**Product**
A floor-mounted six-axis robot arm with a gripper for castings.

**Who needs it**
Builders of casting cells buy it to build into the cells that they sell to foundries. It takes raw castings from machine to machine in dust and release-agent spray.

**Work**
- Payload: 150 kg, tool and casting together, centred 240 mm ahead of the tool flange and 270 mm off its axis
- Reach: 2,700 mm to the wrist centre
- Full circle round the base, with no dead sector
- Wrist bend: at least 110° each way
- Speed: at least 90°/s on the three main axes and 150°/s on the wrist axes
- Repeatability: 0.2 mm

**Gripper**
- Holds ribs and feeders 20 to 65 mm thick
- At least 6 kN from 6 bar of air
- Keeps its grip if air or power fails

**Limits**
- Mass with gripper: at most 1,500 kg
- Folded for transport: within 2.5 x 1.3 x 1.8 m (length, width, height)
- Lifted by a fork truck with forks of 150 x 60 mm, as many sites have no crane
- Protection: IP65

**Must fit**
- Tool face to ISO 9409-1-160-6-M10
- Cell builders' floor plate: eight M24 bolts on a 948 mm circle, in pairs 16° apart, centred at 45° to the axes; two 20 mm pins, at 482 mm radius and 5°, and at 475 mm and 120°
- A separate control cabinet, with drives on a 600 V DC link and 24 V; its cables end in size 24 B plugs, two for power and two for signals
- Air at 6 bar from a 14 mm hose

**Volume and cost**
- 400 a year
- Works cost: at most €32,000 with gripper, without cabinet

**Design reasoning**

**What the load asks of each joint**

The payload weighs 150 x 9.81 = 1,472 N. Its centre lies 240 mm ahead of the flange, and I allow 230 mm from flange to wrist centre. With the 270 mm offset, the lever about the wrist centre is √(470² + 270²) = 542 mm. A4 and A5 must therefore hold 798 N m, and A6 1,472 x 0.27 = 397 N m.

At full stretch the payload lies 2.82 m ahead of the shoulder, A2, and asks 4.15 kN m there. With link, arm and wrist I estimate 9.4 kN m. A1 carries no weight about its axis, but must accelerate about 2,800 kg m², of which the payload is 150 x 3.17² = 1,510.

**A serial arm with a hollow base**

The shoulder stands 350 mm out and 750 mm up. A 1,250 mm link and an arm of 1,100 mm, dropped 55 mm, give 350 + 1,250 + 1,101 = 2,701 mm of reach.

A motor on the A1 axis would be simplest, but 14 cables and hoses would then have to wind round the outside through more than a full turn. I put it 145 mm off the axis, where a pinion of 24 teeth drives a hollow wheel of 92. The lines rise through a tube of 56 mm bore.

A fixed stop can't allow ±185°. A pin under the column instead pushes a slider along a channel in the base until its buffer meets the end.

**Holding up the shoulder**

One 27 N m motor through 198:1 gives 4.59 kN m at A2 after losses, half of what the stretched arm needs. A motor twice as large would break the set of three like main motors, so I balance the link.

A steel spring of the same force would have a rate of 40 N/mm and store 34,000² / (2 x 40,000) = 14 kJ. At 700 MPa that takes about 73 kg of wire, compressed by 850 mm. It doesn't fit behind the column.

A 63 mm cylinder with a 36 mm rod does. Its ring area of 2,099 mm² at 162 bar pulls with 34 kN, and on a lever of 181 mm that takes 6.15 kN m off A2. The motor holds the other 3.3. Two one-litre accumulators supply the oil. A burst disc opens at 250 bar.

**Keeping the wrist light and cool**

Motors at the wrist would save three long shafts. But three of them weigh 30 kg, and moving them 1.4 m forward adds 400 N m to A2 and A3, in the dirtiest place. They stand on the arm's rear face instead, and drive three concentric shafts. Belts and mitre gears in the wrist lead on to A5 and A6.

The innermost shaft is 15 mm thick. Over a free span of 0.94 m it would whirl near 2,070 rpm, and A5 at full speed turns it at 3,200. A bush at mid-length halves the span and lifts the limit about fourfold.

**Drives against need**

- A1: 184:1, 4.27 kN m rated. Its peak of 10 kN m reaches 90°/s in about 0.45 s.
- A2: 4.59 kN m for 3.3.
- A3: 198:1, 4.4 kN m. Payload and wrist ask about 3.0.
- A4 and A5: 1,000 and 980 N m for 798.
- A6: 700 N m for 397.

All six reducers are bought cycloidal units whose own main bearings carry the tilting moments. Only A5, whose housing swings in a fork, has a second large bearing on its far side. There are two motor sizes, three of each, and the three wrist reducers share one size. At 400 robots that makes 1,200 a year of each, which serves the cost aim.

**Castings, sheet and shafts**

At this volume a wooden pattern pays and a steel die doesn't, so the large bodies are sand cast and only their seats and holes are machined. A welded column would need dozens of shaped plates round two motor seats and the balancer's lugs.

Base and column are ductile iron, as their mass doesn't move far. Link, arm and wrist are A356 in the T6 state. The link casting comes to about 100 kg. In iron, the same shape would weigh 165 kg more. It would raise A2's holding torque to 4.3 of 4.59 kN m and use up nearly all the mass allowance. A closed box from hub to hub takes the link's torsion, and its core stands on three prints through the web.

Most shafts are turned from C45, gears are case-hardened 16MnCr5, and the guards are laser-cut sheet.

**Gripper and transport**

A 125 mm piston gives 12,270 mm² x 0.6 MPa = 7.4 kN. It pushes a round jaw toward two fixed hooks, and the gap runs from 75 to 15 mm. A rib that spans both hooks must also fit the slot in the fixed jaw's side walls. A slot of 46 mm would shut out the thicker ribs, so it spans the full 75 mm.

What is left of each wall beside the slot is 20 mm wide and 36 deep, with a section modulus of 20 x 36² / 6 = 4,320 mm³. Half the clamping force, on a lever of 46 mm, bends it with 170 N m. A casting of 113 kg, 270 mm off the axis, weighs 1,109 N and loads one wall with up to 1,109 x (270 / 90 + 1/2) = 3.9 kN, as the hooks stand 90 mm apart. At 75 mm that adds 291 N m. Together they make 107 MPa, where a depth of 26 mm would give 197, and ductile iron yields from about 250.
 A pilot-operated check valve shuts the clamping air in, and a pressure switch watches it.

For transport the link leans back and the arm folds forward over the column. Two 200 x 90 x 8 mm tubes take the forks. Half the robot, 6.5 kN, acts 100 mm out from each pad. The bar under the tube turns that 650 N m into a pull of 6.2 kN on two M16 bolts, 105 mm below the pad's top.

**Cables, air and dirt**

Each lead leaves the two base boxes through its own gland. In the column the harness splits. The leads of motors 3 to 6 run in one conduit, the tool's air and field bus in a thicker one. Both pass under the link's cover and loop over the elbow.

A regulator holds the arm 0.1 bar above ambient, so that a worn seal leaks outward. O-rings, lip seals and gaskets close the joints and boxes.

**Building and servicing it**

The A1 reducer goes into the base and the column onto it, then the link with the A2 reducer. The arm comes with the A3 reducer. Shafts and belts go in while the arm's back is open, then the motor plate closes it. The wrist gears are shimmed on the bench.

The balancer is pinned in without pressure and filled with the link upright. Its ports stay reachable through the front plate. The base guard comes off sideways with the column in place. Each axis has a sprung pin and a V notch for zeroing.

**Check against the brief**

- Payload: met in holding torque on every axis. This gripper holds a casting about 440 mm ahead of the flange, though. With the same 270 mm offset its lever is 722 mm, and the 798 N m are used up at 150 x 542 / 722 = 113 kg, less the gripper's share. Will the buyer's castings stay below that, or must the gripper become shorter?
- Reach: met, 2,701 mm.
- Full circle: met, 370°.
- Wrist bend: met bare, at 125°. Missed with the gripper, whose valves would meet the wrist body, so the controller stops at 95°. Their bracket must hold them further forward, until they clear the body at 110° however A6 is turned, and needs a cut-out for the check valve, which stands 17 mm ahead of it. The tool hose leaves its clamp straight back toward the body, so it needs a new path too.
- Speed: geared for 100 to 110°/s on the main axes and 170 to 238°/s on the wrist. To be tested under load, but first to be worked out: with losses, A2 at 90°/s and 3.3 kN m needs 6.0 kW and A3 at 3.0 kN m 5.7, where their motors give 5.2 kW continuously. A4 and A5 at 150°/s and 798 N m need 2.7 kW each, where theirs give 2.3. The motors' short-time curves must cover the duty cycle, or larger motors are needed.
- Repeatability: to be tested.
- Gripper: met for force, as 7.4 kN leaves 1.4 kN for friction, and for thickness, as gap and slot take ribs of 15 to 75 mm. Holding without air is to be tested. A casting of 113 kg, 270 mm off the axis, can turn in the jaws with 1,109 x 0.27 = 299 N m. The hooks grip it about 46 mm from the axis and the round jaw 23, so at a friction of 0.2 the smooth faces resist with only 7.4 x 0.2 x (46 + 23) = 102 N m. The jaws need teeth, whose hold is to be tested.
- Mass: met, at an estimated 1,320 kg.
- Folded size: met as drawn, about 2.2 x 1.2 x 1.65 m. The new A2 stops may take 5° of backward swing at most, as the link then folds to 33° above level instead of 28°, which adds 1,250 x (sin 33° - sin 28°) = 94 mm of height.
- Forks: met, the tubes are 184 x 74 mm inside. Balance on the forks is to be tested.
- IP65: to be tested.
- Tool face, floor plate, plugs and air: met, with six M10 on a 160 mm circle; eight 25 mm holes on 948 mm, 8° either side of the 45° lines, and 20 mm pin holes at 482 mm and 5° and at 475 mm and 120°; two power and two signal sockets of size 24 B; and a coupling for the 14 mm hose.
- Cost: not costed, so the parts list must be priced against the €32,000 before release. Sand castings and shared motors and reducers serve it.

Some weak spots stay open, the stops above all. Peak torques reach 2.4 times the reducers' ratings, which their supplier must approve, or the drives' peak currents must come down. If the balancer loses pressure, A2's brake must hold the stretched arm's 9.4 kN m alone. A brake of 43 N m would hold only 43 x 198 = 8.5 kN m, so I chose one of 60 N m, which holds 60 x 198 = 11.9. All three main motors have it, to keep them alike. Dropped at speed, it can load A3's reducer with 2.7 times its 4.4 kN m, which the supplier must approve too. The A2 stop lugs bear the drive's peak torque, not a crash at full speed. Lugs and buffers must be sized for that crash with full payload, which may cost a few degrees of backward swing but none forward, as the reach needs a level link. A1, A3 and A5 run against the same buffers, so their stops need that sum too. I estimate that the link twists 4.8 mrad at A1's rated torque, which is to be measured. The tool hose doesn't allow full turns of A4 and A6. How far must they turn in the buyer's cells?

The model that follows doesn't yet have the new A2 stops, the new valve bracket or the jaws' teeth. The stops hold up the whole robot's release, bracket and teeth only the gripper's.

design.py (build123d, millimetres) builds the pieces and their assembly, and ends with product, the parts list, where each made piece names the folder of its shop programs. Its other words: bodies: what moves as one, the first standing still; joins: how the copies of a body hold; joints: a tree, each at 0 in the pose drawn; stops: copies that meet at the end of a range; loops: pins that close a linkage; couples: gears, screws, belts and cables; followers: pushed along until they touch; springs: their two ends; cables: drawn only; order: each copy with the way it comes from, and how far; show: about six seconds of the product at work; stands: false if it is held, hung or bolted down; mounted: what a wall, door or bench holds; pushed: stays until it is moved on; yearly: how many are made in a year; spec: the ratings, loads, sizes and flows of such a product; drives: what moves each axis; tools: tool points with their payload. Part 1 of 7:

FILE: design.py
"""Six-axis foundry robot, 150 kg payload, 2700 mm reach, folded for transport with fork pockets and a casting gripper."""

import cmath
import contextlib
import math
from bisect import bisect
from collections import defaultdict
from functools import cache
from itertools import accumulate
from typing import NamedTuple

from build123d import *


X, Y, Z = Vector(1, 0, 0), Vector(0, 1, 0), Vector(0, 0, 1)
ADD, CUT, KEEP = Mode.ADD, Mode.SUBTRACT, Mode.INTERSECT
UPRIGHT = (Align.CENTER, Align.CENTER, Align.MIN)
PITCH = {3: 0.5, 4: 0.7, 5: 0.8, 6: 1, 8: 1.25, 10: 1.5, 12: 1.75, 16: 2, 20: 2.5, 24: 3}  # metric coarse
FINE_PITCH = 1.5  # of hydraulic ports and cable glands
CLEARANCE = {3: 3.4, 4: 4.5, 5: 5.5, 6: 6.6, 8: 9, 10: 11, 12: 13.5, 16: 17.5}
COUNTERBORE = {6: 11, 8: 15, 10: 18, 12: 20, 16: 26}
LEAD_IN = 0.5  # chamfer on shaft ends, shoulders and bores
RING_LEAD_IN, LEAD_SLOPE = 1.5, math.tan(math.radians(30))  # at bores that an O-ring or a piston seal is pushed into
STOCK = 3  # machining stock on castings
FIXTURE_HOLE = 9  # holds a casting on the machine's table and drains it
GLANDS = {2.5: (2, 3.3), 4: (3, 5.4)}  # depth and width of an O-ring's groove: 20 and 25% squeeze
GASKET_T, GASKET_GAP = 1.5, 1.2  # flat rubber, free and squeezed
PLUG_THREAD, PLUG_LENGTH, PLUG_BORE = 10, 8, 8.5  # taper plugs of oil and air passages


# ---------------------------------------------------------------- places and feature tables
def stand(at=(0, 0, 0), out=Z, side=None):
    """The place at a point whose z points along out and whose x points to side."""
    out = Vector(out).normalized()
    side = Vector(side) if side is not None else Y if abs(out.X) > 0.9 else X
    return Location(Plane(at, side - out * side.dot(out), out))


def spot(place, point=(0, 0, 0)):
    return (place * Pos(point)).position


def way(place, direction=Z):
    return spot(place, direction) - place.position


def polar(radius, angle):
    return radius * math.cos(math.radians(angle)), radius * math.sin(math.radians(angle))


def spread(count, start=0):
    return [start + 360 * k / count for k in range(count)]


def ring(place, radius, angles, z=0):
    return [spot(place, (*polar(radius, a), z)) for a in angles]


def square(u0, u1, v0, v1, radius=0):
    return [(u0, v0, radius), (u1, v0, radius), (u1, v1, radius), (u0, v1, radius)]


def shrunk(corners, by):
    middle = sum(c[0] for c in corners) / len(corners)
    return [(u - math.copysign(by, u - middle), v - math.copysign(by, v), r - by) for u, v, r in corners]


def steps(start, outside, inside=()):
    """Half section of a turned piece from (diameter, end) pairs outside and inside, with lead-in chamfers."""
    def stairs(pairs):
        return [p for (d, z1), z0 in zip(pairs, [start] + [z for _, z in pairs]) for p in ((d / 2, z0), (d / 2, z1))]

    corners, out = stairs(outside) + stairs(inside or [(0, outside[-1][1])])[::-1], []
    for k, p in enumerate(corners):
        a, b = Vector(corners[k - 1]) - Vector(p), Vector(corners[(k + 1) % len(corners)]) - Vector(p)
        if p[0] > 0 and b.cross(a).Z > 0 and min(a.length, b.length) > 1.4:
            out += [(p[0] + v.X / v.length * LEAD_IN, p[1] + v.Y / v.length * LEAD_IN) for v in (a, b)]
        else:
            out.append(p)
    return out


class Holes(NamedTuple):
    """Drilled holes that start at points and run against out. kind: plain (through), blind, tapped (blind), tapped through, reamed (through) or dowel (reamed, blind)."""
    points: list
    out: Vector
    d: float
    depth: float
    kind: str = "plain"
    fine: bool = False

    @property
    def pitch(self):
        return FINE_PITCH if self.fine else PITCH.get(self.d, 0)

    def within(self, place):
        back = place.inverse()
        return self._replace(points=[spot(back, p) for p in self.points], out=way(back, self.out))


class Seat(NamedTuple):
    """Milled round faces and bores: floors at points, cleared to a height along out. mouth: the height at which a bore opens, with a lead-in of 30 degrees that is lead wide."""
    points: list
    out: Vector
    d: float
    height: float
    mouth: float = 0
    lead: float = LEAD_IN

    within = Holes.within


class Pocket(NamedTuple):
    """A milled outline (u, v, corner radius) whose floor is the place's xy plane."""
    place: Location
    corners: list
    height: float

    def within(self, place):
        return self._replace(place=place.inverse() * self.place)


class Screws(NamedTuple):
    """A set of screws: heads bear at points and look along out; the thread starts after grip."""
    d: int
    length: int
    grip: float
    points: list
    out: Vector
    kind: str = "Cap screw"

    within = Holes.within

    def below(self, depth):
        return [Vector(p) - self.out * depth for p in self.points]

    def clear(self, start=0, depth=None):
        return Holes(self.below(start), self.out, CLEARANCE[self.d], depth or self.grip - start)

    def tapped(self, through=0):
        depth = through or self.length - self.grip + 2 * PITCH[self.d]
        return Holes(self.below(self.grip), self.out, self.d, depth, "tapped through" if through else "tapped")

    def sunk(self, height):
        return Seat(self.points, self.out, COUNTERBORE[self.d], height)


class Key(NamedTuple):
    """A parallel key with round ends, and how deep it lies in shaft and hub."""
    width: int
    height: int
    length: int
    depth: float
    hub: float

    @property
    def name(self):
        return f"Parallel key {self.width}x{self.height}"

    @property
    def corners(self):
        return square(-self.length / 2, self.length / 2, -self.width / 2, self.width / 2, self.width / 2)


class Motor(NamedTuple):
    side: int
    length: int
    pilot: int
    circle: int
    screw: int
    shaft: int
    key: int
    stator: int
    rotor: int
    brake: int


class Reducer(NamedTuple):
    """Cycloidal reducer along z, from the carrier's face on the motor side; sizes across are radii."""
    length: int
    nose: int  # the carrier stands out of the case
    front: int  # carrier flange, up to the discs
    disc: int
    race: int  # width of a main bearing
    carrier: int
    bore: int
    case: int
    flange: tuple  # radius, from, to
    pins: int
    pin_circle: int
    pin: float
    throw: float
    crank: int  # journal diameter
    hollow: int  # diameter
    cord: float  # of the case's O-ring
    face_ring: tuple  # inside diameter and cord of the O-ring in the carrier's face
    spur: tuple = ()  # module, teeth of the input gear, teeth on a crank; none with one central crank
    posts: tuple = ()  # (radius, angle) of each corner of a post, and the corners' radius


class Belt(NamedTuple):
    """Endless 8M toothed belt from a driver at the origin to a follower on +x. An idler on an eccentric pushes one run outward; it is drawn in the middle of its throw."""
    driver: int
    follower: int
    teeth: int
    post: tuple  # of the eccentric

    @property
    def side(self):
        return math.copysign(1, self.post[1])

    def course(self, centres):
        """For driver, idler and follower: centre, pitch radius, the angle at which the belt meets it, the length that lies on it, and the run to the next."""
        wheels = [(centre, n * BELT_PITCH / (2 * math.pi)) for centre, n in ((0, self.driver), (complex(self.post[0] - IDLER_THROW, abs(self.post[1])), IDLER_TEETH), (centres, self.follower))]
        pairs = list(zip(wheels, wheels[1:] + wheels[:1]))
        leaves = [cmath.phase(b - a) + math.acos((r - s) / abs(b - a)) for (a, r), (b, s) in pairs]
        return [(a, r, leaves[k - 1], r * ((leaves[k - 1] - leaves[k]) % (2 * math.pi)), math.sqrt(abs(b - a) ** 2 - (r - s) ** 2)) for k, ((a, r), (b, s)) in enumerate(pairs)]

    @property
    @cache
    def centres(self):
        centres = self.teeth * BELT_PITCH / 3
        for _ in range(10):
            centres += (self.teeth * BELT_PITCH - sum(wrap + run for *_, wrap, run in self.course(centres))) / 2
        return centres

    def groove(self, wheel):
        """The angle of a groove of the driver (0), idler (1) or follower (2)."""
        course = self.course(self.centres)
        _, radius, meets, _, _ = course[wheel]
        return self.side * math.degrees(meets - (BELT_PITCH / 2 - sum(wrap + run for *_, wrap, run in course[:wheel])) % BELT_PITCH / radius)


# ---------------------------------------------------------------- axes
A2_X, A2_Z, LINK_LENGTH, ARM_LENGTH, A4_DROP, FLANGE_X = 350, 750, 1250, 1100, 55, 230
A1_POSE, A2_POSE, A3_POSE = 4, -152, 156  # folded for transport
BASE = Rot(0, 0, -A1_POSE)
COLUMN = Location()
LINK = Location((A2_X, 0, A2_Z), (0, A2_POSE, 0))
ARM = LINK * Location((LINK_LENGTH, 0, 0), (0, A3_POSE, 0))
WRIST = ARM * Pos(ARM_LENGTH, 0, -A4_DROP)
TOOL = WRIST * stand((FLANGE_X, 0, 0), X, Z)  # z forward, x up, y to the link's side

# ---------------------------------------------------------------- bought drive units, insides
MAIN_MOTOR = Motor(side=192, length=240, pilot=180, circle=215, screw=12, shaft=32, key=10, stator=168, rotor=110, brake=138)
WRIST_MOTOR = Motor(side=126, length=195, pilot=110, circle=130, screw=8, shaft=24, key=8, stator=102, rotor=68, brake=82)
MOTOR_SHAFT, MOTOR_FLANGE, MOTOR_PILOT, MOTOR_KEY = 40, 14, 4, 3  # shaft length, flange thickness, pilot height, key height
A1_GEAR = Reducer(130, 14, 44, 22, 18, 195, 216, 232, (268, 60, 90), 48, 203, 7, 3, 44, 70, 4, (378, 2.5), (2.5, 42, 42), ((160, 42), (160, 78), (80, 60), 18))
A2_GEAR = Reducer(120, 12, 42, 20, 18, 152, 171, 186, (216, 29, 59), 54, 160, 5, 2, 34, 40, 4, (240, 4), (1.5, 18, 66), ((118, 42), (118, 78), (66, 60), 14))
A3_GEAR = Reducer(112, 10, 38, 18, 16, 118, 134, 146, (172, 22, 52), 54, 125, 4, 1.6, 28, 30, 4, (212, 4), (1.25, 18, 66), ((88, 49), (88, 71), (58, 60), 13))
WRIST_GEAR = Reducer(62, 10, 25, 8, 9, 74, 86, 106, (106, 10, 62), 80, 79, 1.5, 0.7, 56, 45, 2.5, (128, 2.5))
# The spur flanks are honed after hardening, which the plans leave out
SPUR_POCKET, SPUR_WIDTH, BACKLASH, DISC_PLAY = 22, 18, 0.05, 0.1  # each gear's teeth are thinner by BACKLASH
THIN_CORD, PILOT_RING_AT, WRIST_CASE_RING = 2.5, 10, 175  # O-rings: on motors and spigots, behind a main reducer's flange, in a wrist reducer's end
WRIST_POSTS, WRIST_POST_R, WRIST_POST_D, WRIST_RING_R, WRIST_RING_SCREWS, WRIST_PILOT = 8, 56, 18, 97, 20, 80
RUNNING, PILOT_PLAY, TIGHT, SNUG = 0.04, 0.12, 0.015, 0.01  # on the diameter: play of a running fit and of a bolted pilot; interference of a hub or bearing seat, and of the smallest
BELT_PITCH, BELT_WIDTH, BELT_BACK, BELT_LAND, PULLEY_WIDTH, PULLEY_RIM, PULLEY_RECESS = 8, 20, 1.55, 0.7, 25, 1.5, 4
BELT_TOOTH = [(2.7, 0), (2.2, 1.6), (1.6, 2.6), (0.9, 3.1)]  # half a tooth: along the belt, depth
# A quarter turn of the eccentric either way moves the idler by its throw, which takes up 1.5 mm of belt or gives 1 mm.
IDLER_TEETH, IDLER_THROW, IDLER_FOOT, IDLER_RACE, IDLER_HEAD, IDLER_SPACER_D = 22, 4, 2, (32, 15), 19, 18
# By the shaft's diameter: DIN 6885-1 in solid shafts; in hollow ones the low form, DIN 6885-3, as wide as their walls allow.
KEYS = {15: Key(5, 5, 16, 3, 2.3), 20: Key(6, 6, 20, 3.5, 2.8), **dict.fromkeys((30, 45), Key(8, 5, 18, 3.1, 2)), 88: Key(14, 6, 25, 4, 2.1)}
CIRCLIPS = {15: (14.3, 1, 2.2), 20: (19, 1.2, 2.6), 30: (28.6, 1.5, 3.5), 45: (42.5, 1.75, 4.7)}  # DIN 471: groove, thickness, width
BORE_CLIPS = {32: (33.7, 1.2, 3.2), 55: (58, 2, 5), 75: (78, 2.5, 6.6)}  # DIN 472 likewise
BEARINGS = {"6002": (15, 32, 9), "6202": (15, 35, 11), "6304": (20, 52, 15), "6006": (30, 55, 13), "6006 open": (30, 55, 13), "6009": (45, 75, 16), "6009 open": (45, 75, 16),
            "61814": (70, 90, 10), "61816": (80, 100, 10), "61820": (100, 125, 13)}
RELIEFS = {"6202": (30, 2), "61816": (95, 1)}  # diameter and depth in a seat's floor, so that only the outer ring bears


def motor_screws(motor, place, length):
    return Screws(motor.screw, length, MOTOR_FLANGE, ring(place, motor.circle / 2, spread(4, 45), -MOTOR_FLANGE), -way(place))


def grooved(d, at, tight=TIGHT):
    """The two steps that put a circlip's groove on a shaft, from at onward."""
    groove, thick, _ = CIRCLIPS[d]
    return (d + tight, at), (groove, at + thick + 0.1)


def gland(bore, play, at, end):
    """The three steps of a spigot with a thin O-ring's groove, from at onward."""
    depth, width = GLANDS[THIN_CORD]
    return (bore - play, at), (bore - 2 * depth, at + width), (bore - play, end)


def relief(seat, code):
    d, depth = RELIEFS[code]
    return Seat([Vector(p) - seat.out * depth for p in seat.points], seat.out, d, depth)


def idler_screw(spacer):
    grip = IDLER_HEAD + IDLER_FOOT + spacer
    return Screws(6, 5 * round((grip + 13) / 5), grip, [(0, 0, IDLER_HEAD)], Z)


def keyseat(d, at):
    return Pocket(stand((d / 2 - KEYS[d].depth, 0, at), X, Z), KEYS[d].corners, KEYS[d].depth + 1)


# ---------------------------------------------------------------- mastering, along z from a cartridge's seat
# A dial gauge, screwed on the cartridge, presses the sprung pin on the next link; the axis is at its zero where the pin lies deepest in the notch.
MASTERING = {"A1": 0, "A2": -90, "A3": 90, "A4": 0, "A5": 0, "A6": 0}
GAUGE_THREAD, GAUGE_PIN_D, GAUGE_FLOOR, GAUGE_HEAD, GAUGE_TIP, GAUGE_REACH, NOTCH_DEPTH, GAUGE_CLIP = 10, 4, 2, 16, -21, 24, 3, (3.2, 7, 0.6)
GAUGE_STUD, GAUGE_BORES = 10, (GAUGE_PIN_D + 0.1, 8)
GAUGE = [*steps(-GAUGE_STUD, [(GAUGE_THREAD, -3), (7.5, 0), (20, 8), (14, 20)], [(GAUGE_BORES[1], 20)])[:-1], *((d / 2, GAUGE_FLOOR) for d in GAUGE_BORES[::-1]), (GAUGE_BORES[0] / 2, -GAUGE_STUD)]
GAUGE_CLIP_Z = (-GAUGE_STUD - GAUGE_CLIP[2], GAUGE_HEAD)  # one clip stops the pin, the other seats the spring
GAUGE_PIN = [(0, GAUGE_TIP), (0.5, GAUGE_TIP), (GAUGE_PIN_D / 2, GAUGE_TIP + 1.5),
             *steps(GAUGE_TIP, [*(s for z in (GAUGE_CLIP_Z[0], GAUGE_HEAD - 0.4) for s in ((GAUGE_PIN_D, z), (GAUGE_CLIP[0], z + 1))), (GAUGE_PIN_D, GAUGE_HEAD + 3)])[2:-1]]
GAUGE_TRAVEL = GAUGE_REACH + GAUGE_TIP + NOTCH_DEPTH - 0.5
GAUGE_SPRING = (0.5, 7, 7, 21)  # wire, outside, working coils, free length
NOTCHES = {"Gauge notch": (8, 10), "Notch post": (10, 90), "Notch rod": (8, 65)}  # diameter, length
GAUGE_BRACKET, GAUGE_BRACKET_REACH = (20, 16, 10), 80  # width, thickness, overhang at each end
GAUGE_BRACKET_SCREW = Screws(6, 30, GAUGE_BRACKET[1], [(-GAUGE_BRACKET_REACH, 0, 0)], Z)


def notch_place(gauge):
    return gauge * Pos(0, 0, -GAUGE_REACH)


def notch_hole(notch, piece, proud):
    """The reamed hole for a notch whose face stands so proud of the casting."""
    d, length = NOTCHES[piece]
    return Holes([spot(notch, (0, 0, -proud))], way(notch), d, length - proud + 4, "dowel")


def bracket_slot(gauge):
    """Keeps the bracket in line with its axis."""
    width, thickness, _ = GAUGE_BRACKET
    return Pocket(gauge * Pos(-GAUGE_BRACKET_REACH, 0, -thickness), square(-18, 18, -width / 2, width / 2, 6), 2)


# ---------------------------------------------------------------- base and axis 1
FOOT_R, FOOT_PAD, GUARD_Z, GUARD_R, GUARD_TOP, GUARD_SLOPE, GUARD_T = 503, 36, 92, 441, 298, 11, 2
A1_FACE, A1_SEAT, A1_FLOOR = 320, 230, 182  # carrier face, case flange, floor of the oil chamber
FOOT_HOLE_R, FOOT_HOLE_D, FOOT_HOLE_STEP, FOOT_PINS = 474, 25, 8, [polar(482, 5), polar(475, 120)]  # eight M24 bolts, two pins
FOOT_POCKET, FOOT_PIN_POCKET = square(442, 560, -98, 98, 22), square(442, 560, -150, 98, 22)
FOOT_HALF_WIDTH, FOOT_SIDE_R, FOOT_SIDE_DRAFT = 456, 1300, 5  # both sides of the foot are flattened
LIP_R = GUARD_R - GUARD_T - 0.15
# Foot ring, and the pedestal behind the guard
BASE_SECTION = [(FOOT_R, -STOCK), (FOOT_R, FOOT_PAD, 6), (449, GUARD_Z, 4), (LIP_R, GUARD_Z), (LIP_R - 26 * math.tan(math.radians(GUARD_SLOPE)), GUARD_Z + 26, 3),
                (421, GUARD_Z + 26, 3), (421, 76, 10), (432, 52, 10), (425, 30, 10), (296, 30, 20), (268, 165, 30), (274, 190, 10), (274, A1_SEAT + STOCK),
                (A1_GEAR.case - STOCK, A1_SEAT + STOCK), (A1_GEAR.case - STOCK, A1_FLOOR, 5), (29, A1_FLOOR), (29, 150), (48, 150, 4), (52, 168, 6), (250, 168, 16),
                (283, 16, 20), (440, 16, 8), (446, -STOCK)]
CONSOLE_X, CONSOLE_HALF, CONSOLE_TOP = -470, 205, 205
BOX_DEPTH, BOX_WIDTH, BOX_HEIGHT, BOX_WALL, BOX_Y, BOX_Z, LID_T = 150, 200, 170, 6, 112, 125, 4
LID_OUTLINE = square(-BOX_WIDTH / 2, BOX_WIDTH / 2, -BOX_HEIGHT / 2, BOX_HEIGHT / 2, 11)
BOX_PLACES = [stand((CONSOLE_X, y, BOX_Z), -X, Y) for y in (BOX_Y, -BOX_Y)]  # motor box, resolver box
PEDESTAL_WINDOW, CONSOLE_WINDOW = (95, 90), [(-46, -55, 10), (46, -55, 10), (70, 3, 12), (-70, 3, 12)]  # cable ways
GLAND_THREAD, GLAND_LENGTH, GLAND_POINTS = 20, 24, [(15 * k - 45, -13 - 26 * (k % 2)) for k in range(7)]  # one lead a gland
MAIN_LEAD, WRIST_LEAD, RESOLVER_LEAD, AIR_LINE = 13, 11, 7, 14  # diameters; the field bus is as thick as a wrist motor's lead
BOX_LEADS = [[MAIN_LEAD] * 3 + [WRIST_LEAD] * 3 + [0], [RESOLVER_LEAD] * 6 + [WRIST_LEAD]]
AIR_COUPLING, AIR_EAR, AIR_EAR_T = stand((CONSOLE_X, -234, 150), -X, Y), square(-20, 44, -24, 24, 16), 12
BOX_RIM, LUG_THICKNESS = BOX_DEPTH - GASKET_GAP, 1.2
EARTH_SCREW = Screws(8, 16, BOX_WALL + LUG_THICKNESS, [(0, 62, BOX_WALL + LUG_THICKNESS)], Z)  # into the base
A1_DRAIN_ANGLE, A1_DRAIN_Z = 221, A1_FLOOR + 5  # reached through a hole in the guard
A1_DRAIN = stand((*polar(271, A1_DRAIN_ANGLE), A1_DRAIN_Z), (*polar(1, A1_DRAIN_ANGLE), 0))
BOX_SCREWS = Screws(8, 16, BOX_WALL, [(x, y, BOX_WALL) for x in (-70, 70) for y in (-55, 55)], Z)
LID_SCREWS = Screws(6, 16, LID_T + GASKET_GAP, [(x, y, BOX_DEPTH + LID_T) for x in (-89, 89) for y in (-74, 74)], Z)
SOCKET_SIZE, SOCKET_WINDOW, SOCKET_X = (45, 140, 29), (35, 108), (-42, 42)  # size 24 B, two in each lid
SOCKET_SCREWS = Screws(4, 10, 5, [(x, y, 5) for x in (-17.5, 17.5) for y in (-65, 65)], Z)
SOCKET_PLACES = [Pos(x, 0, LID_T) for x in SOCKET_X]
BOARD_SIZE, BOARD_T, BOARD_Z, BOARD_HOLES = (150, 100), 1.6, 46, [(x, y) for x in (-70, 70) for y in (-36, 36)]  # resolver board
RESOLVER_SOCKETS = [(20 * k - 52.25, -24) for k in range(6)]
BOARD_SCREWS = Screws(3, 10, BOARD_T, [(x, y, BOARD_Z + BOARD_T) for x, y in BOARD_HOLES], Z)


def on_guard(angle, z):
    """The place on the guard's outer face."""
    return Rot(0, 0, angle) * Pos(GUARD_R - (z - GUARD_Z) * math.tan(math.radians(GUARD_SLOPE)), 0, z) * Rot(0, 90 - GUARD_SLOPE, 0)


# The guard's halves come off sideways, with the column in place; at the back they leave room for the leads
GUARD_SIDES, GUARD_SEAM, GUARD_NOTCH_Z = {"Left base guard": (1, 157), "Right base guard": (-1, 150)}, 0.1, 185  # side, angle of the notch; degrees
GUARD_SCREW_SETS = {side: [Screws(6, 12, GUARD_T, [p.position], way(p), "Button screw") for p in (on_guard(side * a, GUARD_Z + 14) for a in (22.5, 82.5, 142.5))] for side in (1, -1)}
# Trailing stop of A1, behind the guard: the column's pin pushes a slider along its channel until a buffer meets the end, 2.5 degrees beyond the range
STOP = stand((-315, 0, A1_SEAT), Z, Y)
STOP_PAD, STOP_CHANNEL, STOP_DEPTH, STOP_COVER_T = square(-175, 175, -44, 44, 12), (152, 22, 7), 36, 8  # channel: half length, half width, corner
SLIDER_LENGTH, SLIDER_PLAY, DOG, DOG_TOP, STOP_TRAVEL = 80, 0.4, 30, 45, 82
STOP_SCREWS = Screws(10, 30, STOP_COVER_T, [(x, y, STOP_COVER_T) for x in (-135, -45, 45, 135) for y in (-33, 33)], Z, "Button screw")
STOP_PIN_R, STOP_PIN_D, STOP_PIN_Z, STOP_BOSS_Z = 320, 50, (246, 346), 309
STOP_PIN = steps(STOP_PIN_Z[0], [(STOP_PIN_D + 0.06, STOP_PIN_Z[1])])
A1_GAUGE_AT, A1_POST_BOSS_Z = polar(283, -60), A1_SEAT
A1_GAUGE = stand((*A1_GAUGE_AT, 329), Z, (*A1_GAUGE_AT, 0))  # a notch runs along its place's x
A1_MOTOR_ANGLE, A1_MOTOR_Z, A1_STAGE = 96, 495, (2.5, 24, 92)  # module, teeth of pinion and wheel
A1_UNIT = stand((0, 0, A1_FACE), -Z, (*polar(1, A1_MOTOR_ANGLE), 0))
A1_MOTOR_XY = polar(A1_STAGE[0] * (A1_STAGE[1] + A1_STAGE[2]) / 2, A1_MOTOR_ANGLE)
A1_MOTOR = stand((*A1_MOTOR_XY, A1_MOTOR_Z), -Z, -X)
A1_CASE_SCREWS = Screws(16, 55, 30, ring(A1_UNIT, 250, spread(20), A1_GEAR.flange[1]), Z)
COLUMN_FLOOR = 356
# The first carrier screw is reached through a plugged hole in the column's roof, the next two through the seat of the A1 motor
A1_CARRIER_SCREWS = Screws(16, 60, COLUMN_FLOOR - A1_FACE, ring(COLUMN, 178, [32, 72, 120, 135, 150, 165, *range(195, 331, 15), 343, 355], COLUMN_FLOOR), Z)
A1_MOTOR_SCREWS = motor_screws(MAIN_MOTOR, A1_MOTOR, 35)
# Cable tube, centre gear and wheel inside the column
CABLE_TUBE_D, CABLE_TUBE_TOP = 65, 406
CABLE_TUBE = steps(150, [(CABLE_TUBE_D + 0.08, A1_FLOOR), (68, A1_FLOOR + 5), (CABLE_TUBE_D, CABLE_TUBE_TOP)], [(56, CABLE_TUBE_TOP)])
WHEEL_Z, WHEEL_WIDTH, WHEEL_SEAT, TOP_RACE_Z, PINION_RACE_Z = 342, 28, 88, 378, 392
WHEEL_SHRINK = 0.07  # the fit alone carries 1100 N m, and the peak is 250
CENTRE_GEAR = steps(-34, [(80, -24), (86, -SPUR_POCKET + 1), (110, 0), (96, WHEEL_Z - A1_FACE), (WHEEL_SEAT + WHEEL_SHRINK, TOP_RACE_Z - A1_FACE), (80, TOP_RACE_Z - A1_FACE + 10)],
                    [(70, TOP_RACE_Z - A1_FACE + 10)])
CENTRE_GEAR_KEY = keyseat(WHEEL_SEAT, WHEEL_Z - A1_FACE + WHEEL_WIDTH / 2)
A1_WHEEL = steps(0, [(A1_STAGE[0] * (A1_STAGE[2] + 2), WHEEL_WIDTH)], [(WHEEL_SEAT, WHEEL_WIDTH)])
SOCKET_START, SOCKET_END, SOCKET_FLOOR, SET_SCREW_Z = MOTOR_PILOT + 1, 46, MOTOR_SHAFT + 2, 12  # the hub that each pinion has on its motor's shaft


class Pinion(NamedTuple):
    """A hub on a motor's shaft, along z from the motor's flange, with teeth at its far end."""
    section: list
    module: float
    teeth: int
    start: float
    end: float


def pinion(stage, hub, shank, end):
    module, teeth = stage[:2]
    return Pinion(steps(SOCKET_START, [(hub, SOCKET_END), *shank, (module * (teeth + 2), end)], [(MAIN_MOTOR.shaft, SOCKET_FLOOR), (0, end)]), module, teeth, shank[-1][1], end)


A1_PINION = pinion(A1_STAGE, 74, [(70, A1_MOTOR_Z - PINION_RACE_Z), (52, A1_MOTOR_Z - WHEEL_Z - WHEEL_WIDTH - 1)], A1_MOTOR_Z - WHEEL_Z + 1)

# ---------------------------------------------------------------- column and axis 2
COLUMN_RIM_Z, COLUMN_HAT, CHEEK_Y, COLUMN_WALL = 305, 402, 10, 14  # walls
A2_FACE, A2_WALL_Y, A2_MOTOR_Y = 14, 44, 74  # seats of reducer and motor
A2_UNIT = stand((A2_X, A2_FACE, A2_Z), -Y, X)
A2_MOTOR = stand((A2_X, A2_MOTOR_Y, A2_Z), -Y, -X)
COLUMN_PLATE = [(465, COLUMN_RIM_Z), (465, 326, 6), (340, COLUMN_FLOOR, 40), (150, COLUMN_FLOOR, 6), (140, COLUMN_HAT, 26), (0, COLUMN_HAT), (0, A1_FACE - STOCK),
                (A1_GEAR.carrier - STOCK, A1_FACE - STOCK), (A1_GEAR.carrier - STOCK, 313), (210, 313, 3), (216, 342, 12), (338, 342, 30),
                (440, 317, 4), (444, COLUMN_RIM_Z)]
# Underside, tower of the A1 motor and chamber of the A1 wheel
UNDER_PLATE = [(0, 0), (600, 0), (600, 320), (450, 320), (340, 349), (140, 349), (134, 392), (0, 392)]
TOWER = [(0, 350), (60, 350), (62, 440, 30), (92, A1_MOTOR_Z - 21), (0, A1_MOTOR_Z - 21)]
WHEEL_CHAMBER = [(0, 300), (128, 300), (128, TOP_RACE_Z, 3), (39, TOP_RACE_Z), (39, 420), (0, 420)]
TOWER_PAD, TOWER_BORE, TOWER_NECK = 22, 84, 72
# x, width to the motor side, bottom, top, fullness above and below, height of the widest line
COLUMN_SKIN = [(-440, 240, 60, 690, 3.6, 4, 470), (-380, 262, 60, 698, 3.5, 4, 480), (-250, 287, 60, 728, 3.3, 4, 510), (-100, 297, 60, 790, 3, 4, 560),
               (0, 297, 60, 852, 2.7, 4, 600), (100, 292, 60, 932, 2.6, 3.6, 660), (200, 284, 90, 985, 2.6, 3.2, 715), (290, 276, 150, 1008, 2.7, 2.7, 745),
               (350, 270, 235, 1012, 2.7, 2.4, 750), (410, 264, 385, 1005, 2.7, 2.3, 750), (460, 256, 458, 988, 2.7, 2.4, 750), (510, 240, 518, 957, 2.7, 2.6, 750),
               (550, 213, 575, 919, 2.7, 2.7, 750), (580, 176, 624, 875, 2.7, 2.7, 750), (600, 128, 672, 828, 2.7, 2.7, 750), (609, 76, 712, 788, 2.7, 2.7, 750), (612, 26, 738, 762, 2.7, 2.7, 750)]
# The hollow of the column
COLUMN_ROOM = [(-430, 228, 74, 676, 3.6, 4, 470), (-380, 247, 74, 683, 3.5, 4, 480), (-250, 272, 74, 713, 3.3, 4, 510), (-100, 282, 74, 773, 3, 4, 560),
               (0, 282, 74, 834, 2.7, 4, 600), (100, 277, 74, 914, 2.6, 3.6, 660), (200, 269, 106, 969, 2.6, 3.2, 715), (290, 261, 176, 993, 2.7, 2.7, 745),
               (350, 255, 268, 997, 2.7, 2.4, 750), (410, 249, 413, 990, 2.7, 2.3, 750), (460, 240, 481, 971, 2.7, 2.4, 750), (510, 223, 542, 938, 2.7, 2.6, 750),
               (550, 192, 602, 895, 2.7, 2.7, 750), (575, 155, 648, 852, 2.7, 2.7, 750), (590, 105, 692, 808, 2.7, 2.7, 750), (596, 45, 728, 772, 2.7, 2.7, 750)]
REAR_WALL = Location((-379, 0, 606), (0, 8, 0))  # the column's back leans forward
BULKHEAD_X, TUB_BACK, TUB_SIDE, TUB_CORNER = 108, -305, 274, 90  # the outer wall carries the head's load round this corner
TUB_OPENING = [(TUB_BACK, CHEEK_Y + COLUMN_WALL), (BULKHEAD_X, CHEEK_Y + COLUMN_WALL), (BULKHEAD_X, TUB_SIDE, TUB_CORNER), (TUB_BACK, TUB_SIDE)]
MOTOR_OPENING = [(128, 566, 48), (535, 574, 178), (537, 938, 178), (205, 938, 170), (135, 740, 200)]
CABLE_ARCH, BULKHEAD_HOLE = square(-85, 85, 400, 580, 30), (66, 446, 70)  # cable ways
REAR_COVER_PLACE = REAR_WALL * stand((0, 0, 0), -X, Z)
REAR_WINDOW = square(-190, -25, 75, 195, 20)
REAR_COVER, REAR_COVER_T = square(-222, 10, 45, 228, 8), 4
REAR_COVER_SCREWS = Screws(6, 16, REAR_COVER_T, [(x, y, REAR_COVER_T) for x in (-208, -106, -4) for y in (58, 214)], Z, "Button screw")
A2_CASE_SCREWS = Screws(12, 55, 30, ring(A2_UNIT, 202, spread(24), A2_GEAR.flange[1]), Y)
A2_CARRIER_SCREWS = Screws(16, 55, A2_WALL_Y - A2_FACE, ring(A2_UNIT, 137, spread(18, 10), A2_FACE - A2_WALL_Y), Y)
A2_MOTOR_SCREWS = motor_screws(MAIN_MOTOR, A2_MOTOR, 35)
A2_PINION = pinion(A2_GEAR.spur, 50, [(22, A2_MOTOR_Y - A2_FACE + 1)], A2_MOTOR_Y - A2_FACE + SPUR_POCKET - 1)
LEDGE_R, LEDGE_Y, LEDGE_ANGLES, A2_GUARD_T = (224, 250), -34, (28, 124), 3
A2_AXIS = stand((A2_X, 0, A2_Z), -Y, X)  # angles about it rise from the front over the top
A2_GUARD_SCREW_SETS = [Screws(6, 16, A2_GUARD_T, ring(A2_AXIS, LEDGE_R[1] + A2_GUARD_T, [a], 14), way(A2_AXIS, polar(1, a)), "Button screw") for a in (34, 70, 106)]
BUFFER_D, BUFFER_H, BUFFER_STUD = 34, 30, 12
# Through buffers, the link's lug meets the ledge or the low ear 3 degrees beyond the range; at the drive's peak, 46 kN, lug and ear stay under 0.6 of yield.
LOW_EAR_ANGLES, A2_LUG_ANGLES, A2_LUG_Z, A2_STOP_R = (308, 319), (286, 298), (8, 84), 238
A2_BUFFERS = [stand(ring(A2_AXIS, A2_STOP_R, [a], 13)[0], way(A2_AXIS, polar(1, a + turn))) for a, turn in zip(LEDGE_ANGLES, (-90, 90))]
A2_LUG_BUFFER = LINK.inverse() * stand(ring(A2_AXIS, A2_STOP_R, A2_LUG_ANGLES[1:], 23)[0], way(A2_AXIS, polar(1, A2_LUG_ANGLES[1] + 90)))
TRUNNION_X, TRUNNION_Z, BALANCER_Y, BAND_HALF = -399, 606, -220, 167
LUG_T, PIN_D, BUSH_D, BUSH_L = 40, 35, 39, 30  # trunnion lugs
OUTER_LUG_Y = BALANCER_Y - BAND_HALF - 0.5
OUTER_LUG = [(-462, 520, 30), (-440, 704, 8), (-372, 704, 8), (-215, 500, 60), (-95, 372, 0), (-95, 314, 0), (-275, 314, 0), (-450, 430, 40)]
# The outer lug stands on a closed box that runs under the counterbalance to the column's cheek and hub; its core comes out through windows underneath
CRADLE_Z, CRADLE_WALL = (310, 388), 14
CRADLE = [(-95, OUTER_LUG_Y - LUG_T + 2), (-272, OUTER_LUG_Y - LUG_T + 2), (-410, -200, 40), (-410, CHEEK_Y + COLUMN_WALL), (-205, CHEEK_Y + COLUMN_WALL), (-205, -120, 20), (-95, -230, 20)]
CRADLE_ROOM = [(-109, OUTER_LUG_Y, 10), (-279, OUTER_LUG_Y, 10), (-396, -196, 26), (-396, CHEEK_Y - 2, 10), (-219, CHEEK_Y - 2, 10), (-219, -126, 34), (-109, -236, 10)]
CRADLE_WINDOWS = [(-305, -80), (-225, -285)]
INNER_LUG_RIBS = [(25, 190), (-78, 200)]  # angle and length of the ribs from the inner boss to the cheek
POCKET_SECTION, POCKET_LENGTH, POCKET_Z, POCKET_HOLES = (200, 90, 8, 12), 445, 540, (-19, -173)  # width, height, wall, corner
# The right-hand pads lie level with the rim, so that the column can rest on both
POCKET_FACES = [(87, 308, 1), (-245, -465, -1)]  # middle, face on the column, side
# A bar, welded under each pocket, takes the bolts, so that a fork's moment is a pull on them and a push on the top of the pads.
POCKET_BAR, POCKET_PAD = (220, 30, 60), (22, 436, 570)  # length, thickness, height; half width, bottom, top
POCKET_BOLT_Z = POCKET_Z - (POCKET_SECTION[1] + POCKET_BAR[2]) / 2
POCKET_SCREW_SETS = [Screws(16, 55, POCKET_BAR[1], [(x + u, y + side * POCKET_BAR[1], POCKET_BOLT_Z) for u in POCKET_HOLES], Y * side, "Hexagon bolt") for x, y, side in POCKET_FACES]
CONDUIT_D, MOTOR_CONDUIT_D, HOSE_D, CLAMP_WALL, CLAMP_WIDTH, CLAMP_FOOT = 72, 56, 30, 11, 30, 20
RIM_CONDUIT_R, RIM_CONDUIT_Z = 456, 396
RIM_CLAMPS = [stand((*polar(RIM_CONDUIT_R, a), RIM_CONDUIT_Z - CONDUIT_D / 2 - CLAMP_FOOT), Z, (*polar(1, a - 90), 0)) for a in (93, -7)]
FOOT_CLAMP = stand((315, -44, 438 - MOTOR_CONDUIT_D / 2 - CLAMP_FOOT), Z, -Y)
OUTLET = stand((-352, 286, 420), Y, X)
OUTLET_SIZE = (110, 128)
OUTLET_SCREWS = Screws(6, 16, 5, [(x, y, 5) for x in (-44, 44) for y in (-52, 52)], Z)
COLUMN_POST = stand((*polar(340, -37), 412))
# The lifting boss is as high as the crown, so that the column can stand on both
COLUMN_BOSSES = [((322, 130, 975), Z, 76, 37), ((185, 200, 880), (0, 0.6, 0.8), 40, 36)]  # lifting boss, and a blank pad
COLUMN_PLUGS = [stand((87 + u, 300, 632), Y) for u in POCKET_HOLES]
A2_GAUGE_ANGLE, A2_TONGUE = 116, ((246, 262), (112, 120), 64)  # radii, angles, end
A2_GAUGE = stand(ring(A2_AXIS, A2_TONGUE[0][1], [A2_GAUGE_ANGLE], 52)[0], way(A2_AXIS, polar(1, A2_GAUGE_ANGLE)), Y)
ROOF_PLUG, ROOF_PLUG_D = stand((A1_CARRIER_SCREWS.points[0].X, A1_CARRIER_SCREWS.points[0].Y, 949), (-0.53, 0.17, 1)) * Pos(0, 0, 8), 45
# Two tubes beside the A2 motor fill its gear and show the oil's level; grooves in the reducer's seat lead to them.
OIL_TUBE_R, OIL_TUBE_ANGLES, OIL_TUBE_L = 112, (72, -72), 208
OIL_TUBES = [stand(p, Y) for p in ring(A2_AXIS, OIL_TUBE_R, OIL_TUBE_ANGLES, -A2_MOTOR_Y)]
SPARE_HOLES = Holes([(-328, 277, z) for z in (497, 537)], Y, 8, 20, "tapped through")
A1_FILLER = stand((90, -40, COLUMN_HAT))

# ---------------------------------------------------------------- counterbalance, inside
CRANK_PIN = (-27, 187)  # on the link arm
PIN_AT = spot(LINK, (CRANK_PIN[0], BALANCER_Y, CRANK_PIN[1]))
TRUNNION_AT = Vector(TRUNNION_X, BALANCER_Y, TRUNNION_Z)
BALANCER = stand(TRUNNION_AT, PIN_AT - TRUNNION_AT, Y)  # z along the rod, x along the trunnions
BALANCER_SPAN = (PIN_AT - TRUNNION_AT).length
SHELL_R, SHELL_FLAT, SHELL_T, SHELL_SEAM, BAND_WIDTH = 150, 45, 2, 0.4, 50
FRONT_PLATE_Z, FRONT_PLATE_T, REAR_PLATE_Z, REAR_PLATE_T = 372, 20, -140, 8
TIE_RODS, TIE_ROD_D = [(x, y) for x in (-150, 150) for y in (-104, 104)], 12
TIE_ROD_ENDS = (REAR_PLATE_Z - REAR_PLATE_T - 16, FRONT_PLATE_Z + FRONT_PLATE_T + 16)
TIE_ROD = steps(TIE_ROD_ENDS[0], [(TIE_ROD_D, TIE_ROD_ENDS[1])])
END_PLATE = [(165, -122, 14), (165, 122, 14), (70, 202, 110), (-70, 202, 110), (-165, 122, 14), (-165, -122, 14), (-70, -202, 110), (70, -202, 110)]
# Oil on the rod's side, 120 bar with the link upright and 162 with it level, pulls with 34 kN and takes 6.1 of the 9.4 kN m off A2.
# The accumulators come with 107 bar of nitrogen. The oil is pumped in and bled on the robot, with the link upright, and let down there before a pin is drawn.
# Cylinder, piston and accumulators
HEAD_Z, HEAD_SIZE, BARREL_Z, BARREL_D, PISTON_D, ROD_D, ROD_THREAD = 316, (110, 275), 36, 100, 63, 36, 24
PISTON_BACK, PISTON_L, EYE_NECK, EYE_R, EYE_WIDTH = 527, 40, 78, 54, 56  # from the eye's centre
BARREL_END, BARREL_RING, ROD_LAND, PISTON_FRONT, PISTON_THREAD_END = HEAD_Z + 6, 65, 28, PISTON_L - PISTON_BACK, 26 - PISTON_BACK
BARREL = [*steps(BARREL_Z, [(BARREL_D, BARREL_END)], [(PISTON_D, BARREL_END - GLANDS[THIN_CORD][0]), (BARREL_RING + 2 * THIN_CORD, BARREL_END)])[:-2],
          (PISTON_D / 2, BARREL_Z + 2 * RING_LEAD_IN / LEAD_SLOPE), (PISTON_D / 2 + RING_LEAD_IN, BARREL_Z)]
# Two guide strips keep the piston off the bore, and a bush the rod off the head.
PISTON_SEAL, GUIDE_STRIP, ROD_BUSH = (53, PISTON_D, 8), (60, PISTON_D, 5.5), (ROD_D, 40, 12)  # inside, outside, width
PISTON_LAND, PISTON_SEAL_Z, GUIDE_STRIP_Z = PISTON_D - 0.5, 16 - PISTON_BACK, (4 - PISTON_BACK, 30 - PISTON_BACK)
PISTON_GROOVES = [(GUIDE_STRIP_Z[0], GUIDE_STRIP[0], GUIDE_STRIP[2] + 0.1), (PISTON_SEAL_Z, PISTON_SEAL[0], PISTON_SEAL[2] + 1), (GUIDE_STRIP_Z[1], GUIDE_STRIP[0], GUIDE_STRIP[2] + 0.1)]
PISTON = steps(-PISTON_BACK, [*(s for at, d, width in PISTON_GROOVES for s in ((PISTON_LAND, at), (d, at + width))), (PISTON_LAND, PISTON_FRONT)], [(ROD_THREAD, PISTON_FRONT - 9), (ROD_LAND, PISTON_FRONT)])
# The barrel's cap stops the piston when the rod is unpinned, and breathes through a filter.
BARREL_CAP_Z, BARREL_CAP_END = BARREL_Z - 14, BARREL_Z + 4
BARREL_CAP = steps(BARREL_CAP_Z, [(BARREL_D, BARREL_Z), (PISTON_D - PILOT_PLAY, BARREL_CAP_END)])
BARREL_CAP_SCREWS = Screws(8, 30, BARREL_Z - BARREL_CAP_Z, ring(Location(), 41, spread(6), BARREL_CAP_Z), -Z)
BREATHER = stand((0, 0, BARREL_CAP_Z), -Z)
# The threads of both pistons and of the rod eye are locked with adhesive, which is not drawn
PISTON_ROD = steps(-PISTON_BACK + 2, [(ROD_THREAD, PISTON_THREAD_END), (20, PISTON_THREAD_END + 6), *gland(ROD_LAND, RUNNING, PISTON_FRONT - 5.7, PISTON_FRONT),
                                      (ROD_D - 0.06, -EYE_NECK), (20, -EYE_NECK + 6), (ROD_THREAD, -EYE_NECK + 30)])
BARREL_SCREWS = Screws(6, 55, 43, ring(Location(), 43, spread(6), FRONT_PLATE_Z - 7), Z)
HEAD_SCREWS = Screws(12, 40, FRONT_PLATE_T, [(x, y, FRONT_PLATE_Z + FRONT_PLATE_T) for x in (-36, 36) for y in (-70, 70)], Z)
ACCUMULATOR_Y, ACCUMULATOR_D, ACCUMULATOR_L, OIL_WAY, OIL_WAY_Z = 118, 116, 175, 8.5, HEAD_Z + 22
# Ports M14 x 1.5 in the head's front, reached through two slots in the front plate: one coupling fills and drains, the upper one bleeds
SERVICE_PORTS, PORT_THREAD, PORT_SLOT = [("Test coupling", -122), ("Burst disc", -84), ("Pressure gauge", 84), ("Test coupling", 122)], 14, (15, 69, 137)
ACCUMULATOR_THREAD, BONDED_SEALS, BONDED_SEAL_T = 20, {14: (14.7, 22), 20: (20.7, 28)}, 1.5
PIN_LENGTH, CAP_D, CAP_T = 112, 62, 5
PIVOT_PIN_STEPS, CRANK_PIN_STEPS = [(PIN_D - RUNNING, 36), (PIN_D + 0.06, 76)], [(PIN_D - RUNNING, PIN_LENGTH - 20), (PIN_D + 0.06, PIN_LENGTH)]
PIVOT_PIN, CRANK_PIN_SECTION = steps(0, PIVOT_PIN_STEPS), steps(0, CRANK_PIN_STEPS)
PIVOT_PULLER, CRANK_PULLER = Holes([(0, 0, 0)], -Z, 12, 18, "tapped"), Holes([(0, 0, PIN_LENGTH)], Z, 12, 18, "tapped")  # to draw the pins
PIN_CAP = steps(0, [(CAP_D + 0.08, CAP_T), (26, CAP_T + 3)])

# ---------------------------------------------------------------- link arm and axis 3
HUB_R, HUB_Y, HUB_BACK, LINK_Y, LINK_WALL = 243, -45, -170, -130, 17
A3_HUB_R, A3_HUB_BACK = 180, -215
# x, front and back edge on the ribbed side, front and back edge on the cover's side
LINK_SKIN = [(-110, -196, 60, -120, -20), (-30, -244, 60, -150, -20), (100, -264, 52, -142, -10), (250, -252, 50, -124, 4), (500, -196, 62, -106, 26),
             (750, -152, 80, -90, 46), (950, -134, 100, -74, 58), (1100, -150, 132, -84, 70), (1240, -168, 160, -130, 100)]
LINK_DEPTH, LINK_CROWN = -445, 12
COVER_X, COVER_APEX, COVER_R, COVER_T = (245, 1028), (270, -437), 5400, 2
HOOD_EDGE = [(-120, -150), (-72, -166, 30), (-35, -208, 30), (105, -250, 150), (175, -335, 200)]
CROWN_EDGE = [(1072, -336, 60), (1190, -310, 30), (1222, -220, 20), (1260, -200)]
WEB_FLOOR = [(-130, -160), (-10, -165, 200), (170, -280, 60), (260, -280, 300), (990, -228, 300), (1084, -228, 8), (1090, A3_HUB_BACK + 2), (1300, A3_HUB_BACK + 2)]
WEB_BACK = [(250, -262), (1060, -204)]
WEB_HOLE = (548, -62, 36)  # x, z, diameter
ROOT_END = HUB_R + 4
ROOT_HOLLOW = [(62, HUB_BACK - 14, 8), (184, -262, 40), (ROOT_END, -260, 8), (ROOT_END, HUB_BACK - 14, 8)]
BACK_POCKETS = [[(280, -40, 14), (385, -40, 14), (385, 70, 0), (262, 70, 0)], [(405, -22, 14), (598, -6, 14), (598, 90, 0), (405, 90, 0)],
                [(616, -4, 14), (758, 10, 14), (758, 110, 0), (616, 110, 0)], [(776, 12, 14), (915, 24, 14), (915, 120, 0), (776, 120, 0)],
                [(933, 26, 14), (1060, 34, 14), (1060, 140, 0), (933, 140, 0)]]
FRONT_POCKETS = [[(262, -290, 0), (400, -290, 0), (400, -150, 14), (420, -40, 14), (398, -58, 0), (275, -58, 14)], [(420, -290, 0), (560, -290, 0), (500, -110, 20), (420, -150, 14)],
                 [(440, -118, 10), (490, -92, 10), (470, -36, 10), (440, -40, 10)], [(580, -290, 0), (700, -290, 0), (700, -16, 14), (492, -34, 14)],
                 [(718, -290, 0), (880, -290, 0), (880, 2, 14), (718, -14, 14)], [(898, -290, 0), (1060, -290, 0), (1060, 16, 14), (898, 4, 14)]]
# The floor of the front pockets, the web, the front wall and the long rib close a box from hub to hub, which takes the link's torsion; its core stands on prints through the web
FRONT_FLOOR = [(WEB_BACK[0][0], -180), (WEB_BACK[1][0], -160)]
LINK_BOX = [(ROOT_END - 30, -290), (WEB_BACK[1][0], -290), (WEB_BACK[1][0], 14, 14), (440, -42, 60), (400, -60, 60), (ROOT_END - 30, -60)]
LINK_BOX_PRINTS = [(300, -130), (735, -68), (925, -52)]
FORK_Y = (BALANCER_Y + EYE_WIDTH / 2 + 2, BALANCER_Y - EYE_WIDTH / 2 - 2, -288)

# The buttress of the fork, from the hub's back to its outer cheek.
FORK_SKIN = {HUB_BACK + 4: [(-122, 226, 56), (34, 238, 58), (150, -10, 30), (20, -175, 20), (-62, -130, 20)],
             FORK_Y[0] - 16: [(-84, 240, 53), (28, 240, 54), (112, 0, 30), (14, -62, 20), (-48, -30, 20)],
             FORK_Y[1]: [(-80, 240, 52), (26, 240, 52), (72, 40, 30), (8, 22, 20), (-56, 62, 20)],
             FORK_Y[2] - STOCK: [(-77, 237, 49), (23, 237, 49), (40, 110, 24), (-14, 96, 20), (-70, 124, 20)]}
FORK_ROOM = {**dict.fromkeys((HUB_BACK + 30, HUB_BACK - 16), [(-48, 94, 12), (48, 138, 12), (88, 4, 16), (14, -62, 14), (-36, -28, 14)]),
             FORK_Y[1] - 6: [(-42, 98, 10), (32, 130, 10), (48, 60, 10), (8, 48, 14), (-40, 76, 10)]}
FORK_SLOT = [(-220, 35), (220, 240), (220, 330), (-220, 330)]
HUB_KNOBS = [(-130, 27), (122, 22)]  # angle, radius: they take the A2 drain and filler
LINK_BOSSES = [(345, -124), (492, -114), (335, 18), (486, 33)]
COVER_SCREW_X, COVER_MARGIN = (262, 450, 640, 830, 1012), 10
TWIN_CLAMPS = [stand((204, -280, -56), -Y, (1, 0, -0.3)), stand((1046, -228, -8), -Y, X)]
TWIN_HEIGHTS = (38, 112)
TWIN_SCREWS = Screws(8, 20, 5, [(x, 0, 5) for x in (-28, 28)], Z, "Button screw")
A2_HUB, A3_HUB = stand(out=-Y, side=X), stand((LINK_LENGTH, 0, 0), -Y, X)
A2_OIL_PLUGS = [stand(ring(A2_HUB, HUB_R + 12, [a], 140)[0], way(A2_HUB, polar(1, a))) for a, _ in HUB_KNOBS]
A3_OIL_PLUGS = [stand(p, -Y) for p in ring(A3_HUB, 125, (-75, 75), STOCK - A3_HUB_BACK - 1)]
A3_FACE, A3_MOTOR_Y = -78, 68  # seats of reducer and motor
A3_UNIT = stand((0, A3_FACE, 0), -Y, -X)
A3_MOTOR = stand((0, A3_MOTOR_Y, 0), -Y, -X)
A3_CASE_SCREWS = Screws(12, 110, LINK_Y - A3_HUB_BACK, ring(A3_HUB, 160, [*range(-90, 91, 15), 165, 195], -A3_HUB_BACK), -Y)
A3_CARRIER_SCREWS = Screws(16, 120, 94, [spot(A3_UNIT, (*polar(r, a + turn), 94)) for turn in spread(3) for r, a in A3_GEAR.posts[:3]], -Y)
A3_MOTOR_SCREWS = motor_screws(MAIN_MOTOR, A3_MOTOR, 35)
A3_PINION = pinion(A3_GEAR.spur, 50, [(25, A3_MOTOR_Y - A3_FACE - 12), (18, A3_MOTOR_Y - A3_FACE + 1)], A3_MOTOR_Y - A3_FACE + SPUR_POCKET - 1)

# ---------------------------------------------------------------- arm and the wrist's three drive lines
ARM_BACK, ARM_FRONT, ARM_R, ARM_WALL, MOTOR_PLATE_T = -185, 555, 122, 13, 20
# x, the two sides, bottom, top, fullness
ARM_SKIN = [(ARM_BACK + 8, -78, 78, -288, 188, 7), (-100, -78, 79, -270, 187, 6.5), (0, -78, 82, -240, 176, 5.5), (100, -80, 88, -212, 150, 4.2), (180, -92, 102, -192, 120, 3.1),
            (260, -112, 116, -181, 91, 2.4), (350, -122, 122, -178, 72, 2.05), (450, -121, 121, -176, 66, 2), (ARM_FRONT - 12, -121, 121, -176, 66, 2)]
# The motor plate is bedded with liquid gasket, which is not drawn
MOTOR_PLATE, ARM_MOUTH = square(-80, 80, -292, 190, 26), square(-61, 61, -268, 166, 24)
A4_BELT, A6_BELT, A5_CHEEK_BELT, A6_CHEEK_BELT = Belt(22, 32, 65, (75.5, 18)), Belt(24, 24, 62, (75.5, -14.5)), Belt(24, 34, 75, (91, 18.5)), Belt(24, 24, 89, (125, 14.5))
WRIST_MOTOR_Z = {"A4": -A4_DROP + A4_BELT.centres, "A5": -A4_DROP, "A6": -A4_DROP - A6_BELT.centres}
WRIST_MOTOR_X = ARM_BACK - MOTOR_PLATE_T
WRIST_MOTORS = {axis: stand((WRIST_MOTOR_X, 0, z), X, Y) for axis, z in WRIST_MOTOR_Z.items()}
WRIST_MOTOR_SCREWS = {axis: motor_screws(WRIST_MOTOR, place, 30) for axis, place in WRIST_MOTORS.items()}
MOTOR_PLATE_SCREWS = Screws(8, 35, MOTOR_PLATE_T, [(WRIST_MOTOR_X, y, z) for y in (-71, 71) for z in (-250, -150, -90, -20, 40, 140)], -X)
# Two dowels put the motors' pilots in line with the bearings in the arm; plugged holes in the plate's edge reach the set screws and the coupling
PLATE_DOWELS, PLATE_DOWEL = [(ARM_BACK, -71, z) for z in (-205, 95)], (8, 24)
KEY_HOLE_PLUGS = [stand((WRIST_MOTOR_X + SET_SCREW_Z, MOTOR_PLATE[1][0] - 1, z), Y) for z in WRIST_MOTOR_Z.values()]
# Three shafts, one within another, with their pulleys, bearings and mitre gears
BEARING_WALL, A4_PULLEY_X, A6_PULLEY_X, COUPLING = (-78, -56), -105, -138, (44, -200, -146)
ARM_BELTS = {"A4": (A4_BELT, stand((A4_PULLEY_X, 0, WRIST_MOTOR_Z["A4"]), X, -Z)), "A6": (A6_BELT, stand((A6_PULLEY_X, 0, WRIST_MOTOR_Z["A6"]), X, Z))}
# Each idler's post and the length of its spacer; it is set through a plugged hole between the motors.
ARM_IDLERS = {axis: (place * Location((*belt.post, PULLEY_WIDTH), (180, 0, 0)), round(BEARING_WALL[0] - place.position.X) - PULLEY_WIDTH - IDLER_FOOT) for axis, (belt, place) in ARM_BELTS.items()}
IDLER_PLUGS = [stand((WRIST_MOTOR_X, post.position.Y, post.position.Z), -X) for post, _ in ARM_IDLERS.values()]
A4_FACE, A4_END = 713, 713 + WRIST_GEAR.length
A4_AXIS = stand((0, 0, -A4_DROP), X, -Z)
A4_UNIT = A4_AXIS * Pos(0, 0, A4_FACE)
